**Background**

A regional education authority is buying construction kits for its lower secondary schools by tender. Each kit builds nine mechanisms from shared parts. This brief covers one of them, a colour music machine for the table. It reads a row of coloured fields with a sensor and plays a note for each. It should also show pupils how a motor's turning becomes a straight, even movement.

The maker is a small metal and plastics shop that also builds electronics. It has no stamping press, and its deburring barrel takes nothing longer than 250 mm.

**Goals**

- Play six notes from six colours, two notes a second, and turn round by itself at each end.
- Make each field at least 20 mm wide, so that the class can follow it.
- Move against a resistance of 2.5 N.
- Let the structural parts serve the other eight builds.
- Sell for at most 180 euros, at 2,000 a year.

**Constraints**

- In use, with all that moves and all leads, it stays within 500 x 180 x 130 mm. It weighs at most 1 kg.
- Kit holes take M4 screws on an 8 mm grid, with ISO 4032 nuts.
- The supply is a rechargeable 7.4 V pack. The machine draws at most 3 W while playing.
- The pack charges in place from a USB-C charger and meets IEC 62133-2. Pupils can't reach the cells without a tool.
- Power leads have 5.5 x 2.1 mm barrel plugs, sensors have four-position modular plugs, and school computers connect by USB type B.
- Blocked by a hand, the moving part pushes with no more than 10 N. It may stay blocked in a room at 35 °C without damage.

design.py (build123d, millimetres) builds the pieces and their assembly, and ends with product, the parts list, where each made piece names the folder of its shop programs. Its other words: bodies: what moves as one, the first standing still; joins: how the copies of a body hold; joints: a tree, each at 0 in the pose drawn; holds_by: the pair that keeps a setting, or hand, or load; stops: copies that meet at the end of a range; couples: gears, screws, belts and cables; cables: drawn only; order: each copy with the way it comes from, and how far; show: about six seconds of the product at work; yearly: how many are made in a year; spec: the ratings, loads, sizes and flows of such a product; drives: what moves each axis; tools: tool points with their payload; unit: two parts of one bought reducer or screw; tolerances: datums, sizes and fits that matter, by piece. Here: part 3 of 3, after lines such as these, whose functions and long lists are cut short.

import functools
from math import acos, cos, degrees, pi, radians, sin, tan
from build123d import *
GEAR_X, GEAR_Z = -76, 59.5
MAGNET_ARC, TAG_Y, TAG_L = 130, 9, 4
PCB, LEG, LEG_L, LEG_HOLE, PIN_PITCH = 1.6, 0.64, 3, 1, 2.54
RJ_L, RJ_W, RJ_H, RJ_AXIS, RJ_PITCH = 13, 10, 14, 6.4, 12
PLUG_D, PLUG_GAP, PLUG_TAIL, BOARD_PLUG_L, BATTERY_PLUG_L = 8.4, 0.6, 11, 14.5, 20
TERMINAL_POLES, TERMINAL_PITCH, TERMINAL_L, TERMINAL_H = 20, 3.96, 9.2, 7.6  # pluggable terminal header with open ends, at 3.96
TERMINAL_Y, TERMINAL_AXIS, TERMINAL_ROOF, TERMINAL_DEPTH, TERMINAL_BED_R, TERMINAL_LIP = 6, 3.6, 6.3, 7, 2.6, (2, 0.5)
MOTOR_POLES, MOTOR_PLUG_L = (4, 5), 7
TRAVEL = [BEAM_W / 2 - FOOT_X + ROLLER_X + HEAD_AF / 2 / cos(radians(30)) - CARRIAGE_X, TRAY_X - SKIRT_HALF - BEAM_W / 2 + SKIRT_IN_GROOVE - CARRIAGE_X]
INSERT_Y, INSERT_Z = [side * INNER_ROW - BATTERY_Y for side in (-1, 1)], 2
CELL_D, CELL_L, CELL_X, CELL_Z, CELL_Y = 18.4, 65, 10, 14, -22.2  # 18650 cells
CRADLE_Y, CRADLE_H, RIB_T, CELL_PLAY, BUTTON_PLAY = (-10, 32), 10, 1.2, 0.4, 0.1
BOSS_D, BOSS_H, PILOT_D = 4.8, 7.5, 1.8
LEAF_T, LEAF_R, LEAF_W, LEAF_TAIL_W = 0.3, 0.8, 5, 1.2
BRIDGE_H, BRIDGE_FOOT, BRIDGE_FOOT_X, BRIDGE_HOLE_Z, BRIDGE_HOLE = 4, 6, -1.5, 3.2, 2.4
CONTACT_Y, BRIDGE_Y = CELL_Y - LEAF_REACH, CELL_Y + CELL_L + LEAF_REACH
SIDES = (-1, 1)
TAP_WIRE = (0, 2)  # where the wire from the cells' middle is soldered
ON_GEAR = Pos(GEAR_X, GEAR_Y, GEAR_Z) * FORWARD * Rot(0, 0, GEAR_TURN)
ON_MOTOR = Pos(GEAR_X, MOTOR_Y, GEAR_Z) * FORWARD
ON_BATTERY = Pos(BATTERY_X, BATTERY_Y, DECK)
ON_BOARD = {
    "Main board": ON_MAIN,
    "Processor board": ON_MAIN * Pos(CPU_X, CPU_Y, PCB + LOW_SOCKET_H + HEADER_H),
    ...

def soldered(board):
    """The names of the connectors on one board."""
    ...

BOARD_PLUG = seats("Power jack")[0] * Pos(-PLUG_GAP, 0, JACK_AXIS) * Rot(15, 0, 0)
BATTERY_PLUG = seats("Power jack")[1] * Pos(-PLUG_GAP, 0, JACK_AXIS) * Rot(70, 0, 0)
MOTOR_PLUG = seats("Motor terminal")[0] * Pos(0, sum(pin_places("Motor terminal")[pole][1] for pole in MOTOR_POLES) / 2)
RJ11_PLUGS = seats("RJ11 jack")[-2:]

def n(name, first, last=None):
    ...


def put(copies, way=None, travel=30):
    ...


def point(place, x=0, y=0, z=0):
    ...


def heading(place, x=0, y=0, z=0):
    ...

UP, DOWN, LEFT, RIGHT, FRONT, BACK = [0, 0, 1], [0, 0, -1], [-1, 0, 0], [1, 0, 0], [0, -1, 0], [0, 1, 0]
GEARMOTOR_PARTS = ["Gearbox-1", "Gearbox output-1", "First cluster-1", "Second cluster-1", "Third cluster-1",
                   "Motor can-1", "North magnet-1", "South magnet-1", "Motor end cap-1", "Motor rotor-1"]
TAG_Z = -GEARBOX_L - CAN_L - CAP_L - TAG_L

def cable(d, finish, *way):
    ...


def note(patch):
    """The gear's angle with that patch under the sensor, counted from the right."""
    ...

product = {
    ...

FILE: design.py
    # Rails and leads:
    #   7.4 V, 2 A: two 18650 cells in series, through the protection board's cut-off, fuse and ideal diode, the power lead, the main board's fuse and the slide switch.
    #     The switch is the stop: it cuts this rail, and with it the motor. The diode keeps an adapter in the pack's outlet from feeding the cells.
    #   5 V, 1 A in: the pack's USB-C socket, for its two-cell charger (8.4 V, about 0.55 A, with balancing and a thermistor) and the charging lamp, which takes nothing from the cells.
    #   5 V, 0.8 A: the main board's step-down converter, for the processor, USB bridge, buzzer, lamp and ports.
    #   3.3 V, 0.25 A: the sensor board's regulator, for the colour chip.
    #   Gearmotor, 4 ohm: MOSFET bridge of the driver board (3.8 A, with gate driver and dead time), poles 5 and 6 of the motor terminal, black and white lead of 0.35 mm2.
    #     The processor chops the rail to a mean of 6 V at most, and to about 1 V in play. The board's shunt and chopper hold a stalled motor to 0.7 A, or 2 W,
    #     and report the current to the processor's input A1, so that the program backs off from a stop.
    #   Colour sensor: I2C from the processor, adapter board, flat four-core lead.
    #   The cells' middle reaches the protection board by one wire from the bridge. There is no brake, encoder or fan.
    "cables": [
        cable(3, "black rubber", (point(BATTERY_PLUG, PLUG_D / 2 - BATTERY_PLUG_L, 0, -PLUG_TAIL), heading(BATTERY_PLUG, z=-1)),
              ([111, -12, 37], [-0.75, 0.4, -0.5]), ([101.5, -9, 29], [-0.7, 0, -0.7]), ([75, -9, 10.5], LEFT), ([45, -9, 28], [-0.7, -0.1, 0.7]), ([33, -21, 42], [-0.53, -0.7, 0.48]),
              ([26, -28.3, 49.1], [-0.47, -0.66, 0.59]), ([25, -41, 51.7], [-0.12, -0.97, -0.21]), (point(BOARD_PLUG, PLUG_D / 2 - BOARD_PLUG_L, 0, -PLUG_TAIL), heading(BOARD_PLUG, z=1))),
        *[cable(1.4, finish, (point(MOTOR_PLUG, 1.5 - MOTOR_PLUG_L, side * TERMINAL_PITCH / 2, TERMINAL_AXIS), LEFT),
                ([23.2, -21.5 + 1.5 * side, 64.7 - 0.8 * side], BACK), ([26, -12, 62.5 - 0.8 * side], [0.1, 0.9, -0.4]),
                ([13, 4, 50.3 - 0.75 * side], [-0.8, 0.5, -0.3]), ([-12.5, 22, 42 + 0.75 * side], [-0.8, 0.55, -0.25]),
                ([-45, 47, 33.5 + 0.75 * side], [-0.7, 0.7, -0.1]), ([-65, 73, 34 + 0.75 * side], [-0.5, 0.8, 0.3]), ([GEAR_X + 3, 84 + 2 * side, 45 + 8 * side + 2], [-0.3, 0.1, 0.9]),
                (point(ON_MOTOR, 0, side * TAG_Y, TAG_Z), FRONT)) for side, finish in ((-1, "black rubber"), (1, "white plastic"))],
        *[cable(2.3, "black rubber", (point(RJ11_PLUGS[1], 3, -side * 1.16, RJ_AXIS), BACK),
                ([-70 + side * 1.2, 63, 97], [0.5, 0.2, -0.85]), ([-47 + side * 0.85, 60, 70 + side * 0.85], [0.72, -0.1, -0.68]), ([-13.6, 48, 55 + side * 1.2], [0.95, -0.3, 0]),
                ([24.7, 30 + side * 0.85, 71.3 + side * 0.85], [0.8, -0.3, 0.5]), (point(RJ11_PLUGS[0], 3, -side * 1.16, RJ_AXIS), RIGHT)) for side in SIDES],
        cable(1, "blue plastic", (point(ON_BOARD["Protection board"], *TAP_WIRE, PCB), UP), (point(ON_BATTERY, 0, INSERT_Y[0], CELL_Z + 1), BACK),
              *[(point(ON_BATTERY, 0, y, CRADLE_H + 0.7), BACK) for y in CRADLE_Y], (point(ON_BATTERY, 0, BRIDGE_Y - LEAF_T, BOSS_H + PCB + BRIDGE_H - 1), BACK)),
    ],
    "order": [
        put(n("Foot", 1, 2)),
        put(n("Nut", 1, 2), BACK, 30), put(n("Nut", 3, 4), BACK, 15), put(n("Nut", 7, 8), FRONT, 30), put(n("Nut", 5, 6), FRONT, 15),
        put(["Rail-1"], UP), put(n("Screw M4x14", 1, 4), UP),
        put(["Motor bracket-1"], UP), put(n("Screw M4x14", 9, 10), UP), put(n("Nut", 9, 10), DOWN, 10),
        put(n("Upright", 1, 2), BACK), put(n("Screw M4x10", 1, 2), FRONT), put(n("Nut", 19, 20), BACK),
        put(GEARMOTOR_PARTS, BACK), put(n("Motor screw", 1, 2), FRONT),
        # the set screw and the gear's two screws go in with removable thread lock, which no join names
        put(["Hub-1"], FRONT), put(["Set screw-1"], heading(ON_GEAR, x=1), 8), put(["Gear-1"], FRONT), put(n("Gear screw", 1, 2), FRONT),
        {"group": "head", "steps": [
            {"group": "sensor", "steps": [put(["Sensor board-1"]), put(soldered("Sensor board"), UP), put(["Jack cap-5"], UP), put(["Sensor shroud-1"], DOWN)]},
            put(["Sensor bar-1"]), put(["Spacer 2-9"], UP), put(["@sensor"], UP), put(["Screw M4x10-5"], DOWN), put(["Nut-23"], UP)]},
        put(["@head"], FRONT), put(n("Screw M4x10", 3, 4), BACK), put(n("Nut", 21, 22), FRONT),
        {"group": "slide", "steps": [
            # a flat punch bears on both rings of a bearing; the second one goes in until its inner ring meets the shim
            *[{"group": f"roller {k}", "steps": [put([f"Roller-{k}"]), put([f"Outer ring-{k}", f"Inner ring-{k}"], DOWN), put([f"Bearing shim-{k + 4}"], UP),
                                                put([f"Outer ring-{k + 4}", f"Inner ring-{k + 4}"], UP)]} for k in range(1, 5)],
            {"group": "carriage", "steps": [
                put(["Carriage plate-1"]), put(n("Screw M4x25", 1, 4), UP), put(n("Roller spacer", 5, 8), DOWN), put(n("Bearing shim", 9, 12), DOWN),
                *[put([f"@roller {k}"], DOWN) for k in range(1, 5)], put(n("Bearing shim", 1, 4), DOWN), put(n("Roller spacer", 1, 4), DOWN), put(n("Lock nut", 1, 4), DOWN),
                put(n("Spacer 3", 1, 4), UP), put(["Carriage beam-1"], UP), put(n("Spacer 3", 5, 8), UP), put(n("Spacer 2", 1, 4), UP), put(n("Spacer 2", 5, 8), UP),
                put(["Rack bracket-1"], UP), put(n("Screw M4x25", 5, 8), UP), put(n("Nut", 11, 14), DOWN),
                {"group": "rack", "steps": [put(["Rack-1"]), put(["Colour strip-1"], UP), put(n("Spacer 8", 1, 4), FRONT), put(["Rack link-1"], FRONT),
                                            put(["Screw M4x25-9"], FRONT), put(["Nut-15"], BACK)]},
                # each of the rack's nuts is drawn tight before the next screw goes in, which leaves the spanner one free side
                put(["@rack"], BACK), *[step for k in range(3) for step in (put([f"Screw M4x25-{10 + k}"], FRONT), put([f"Nut-{16 + k}"], BACK))]]},
            # on the rail the front rollers are pushed home and their lock nuts tightened; a spanner holds the screws' heads from the side
            put(["Rail-2"]), put(["@carriage"], LEFT, 100)]},
        # the tray beam sets the rails' spacing before the front rail is screwed down; both rails lie flush with the feet's ends
        put(["@slide"], FRONT, 40), put(["Tray beam-1"], UP), put(n("Screw M4x20", 1, 4), DOWN, 21), put(n("Nut", 24, 27), UP), put(n("Screw M4x14", 5, 8), UP),
        put(["Tray-1"], UP), put(n("Screw M4x8", 1, 2), FRONT), put(n("Screw M4x8", 3, 4), BACK),
        {"group": "main", "steps": [put(["Main board-1"]), put(["Switch-1", "Switch slider-1"], UP),
                                    *[put([copy for copy in soldered("Main board") if copy != "Switch-1"][k::2], UP) for k in (0, 1)], put(n("Jack cap", 1, 4), UP)]},
        put(["@main"], UP),
        {"group": "processor", "steps": [put(["Processor board-1"]), put(soldered("Processor board"), DOWN)]}, put(["@processor"], UP),
        {"group": "driver", "steps": [put(["Driver board-1"]), put(soldered("Driver board"), DOWN)]}, put(["@driver"], UP),
        {"group": "adapter", "steps": [put(["Adapter board-1"]), put(n("Adapter header", 1, 2), DOWN), put(["RJ11 jack-5"], UP)]}, put(["@adapter"], UP),
        {"group": "battery", "steps": [
            {"group": "protection", "steps": [put(["Protection board-1"]), put([*soldered("Protection board"), *n("Cell contact", 1, 2)], UP)]},
            {"group": "lid", "steps": [put(["Battery lid-1"]), put(["Lid insert-1"], DOWN)]},
            {"group": "holder", "steps": [put(["Cell holder-1"]), put(n("Insert", 1, 2), DOWN), put(["@protection"], UP), put(n("Board screw", 1, 2), UP),
                                          put(["Cell bridge-1"], UP), put(["Bridge screw-1"], UP), put(["Ribbon-1"], UP)]},
            put(["Battery shell-1"]), put(["@holder"], BACK, 110), put(n("Holder screw", 1, 2), DOWN), put(n("Cell", 1, 2), UP),
            put(["@lid"], BACK, 95), put(["Lid screw-1"], DOWN),
            put(["Battery plug-1"], LEFT)]},  # this plug stays in; the pack is charged in place, from its free side
        put(["@battery"], UP), put(n("Screw M4x14", 11, 12), DOWN, 15),
        put(["RJ11 plug-1"], LEFT, 15), put(["RJ11 plug-2"], BACK, 15), put(["Motor plug-1"], LEFT, 10), put(["Board plug-1"], LEFT, 12),
    ],
    "show": [
        {"move": {"gear": note(0)}, "seconds": 0.8},
        *[{"move": {"gear": note(k)}, "seconds": 0.55} for k in range(1, 8)],
        {"move": {"gear": 0}, "seconds": 1.6},
    ],
    "tolerances": {"Roller": {"general": "ISO 2768-fK"}},  # keeps the rib from standing above the shim
    # The mass of 800 g is an estimate
    "spec": {"grams": 800, "size": [392, None, 116], "volts": 7.4, "watts": 3,
             "work": [{"drive": "gear", "by": "motor", "out": "slide", "travel": TRAVEL[1] - TRAVEL[0], "newtons": 2.5, "rated": 100}]},
}
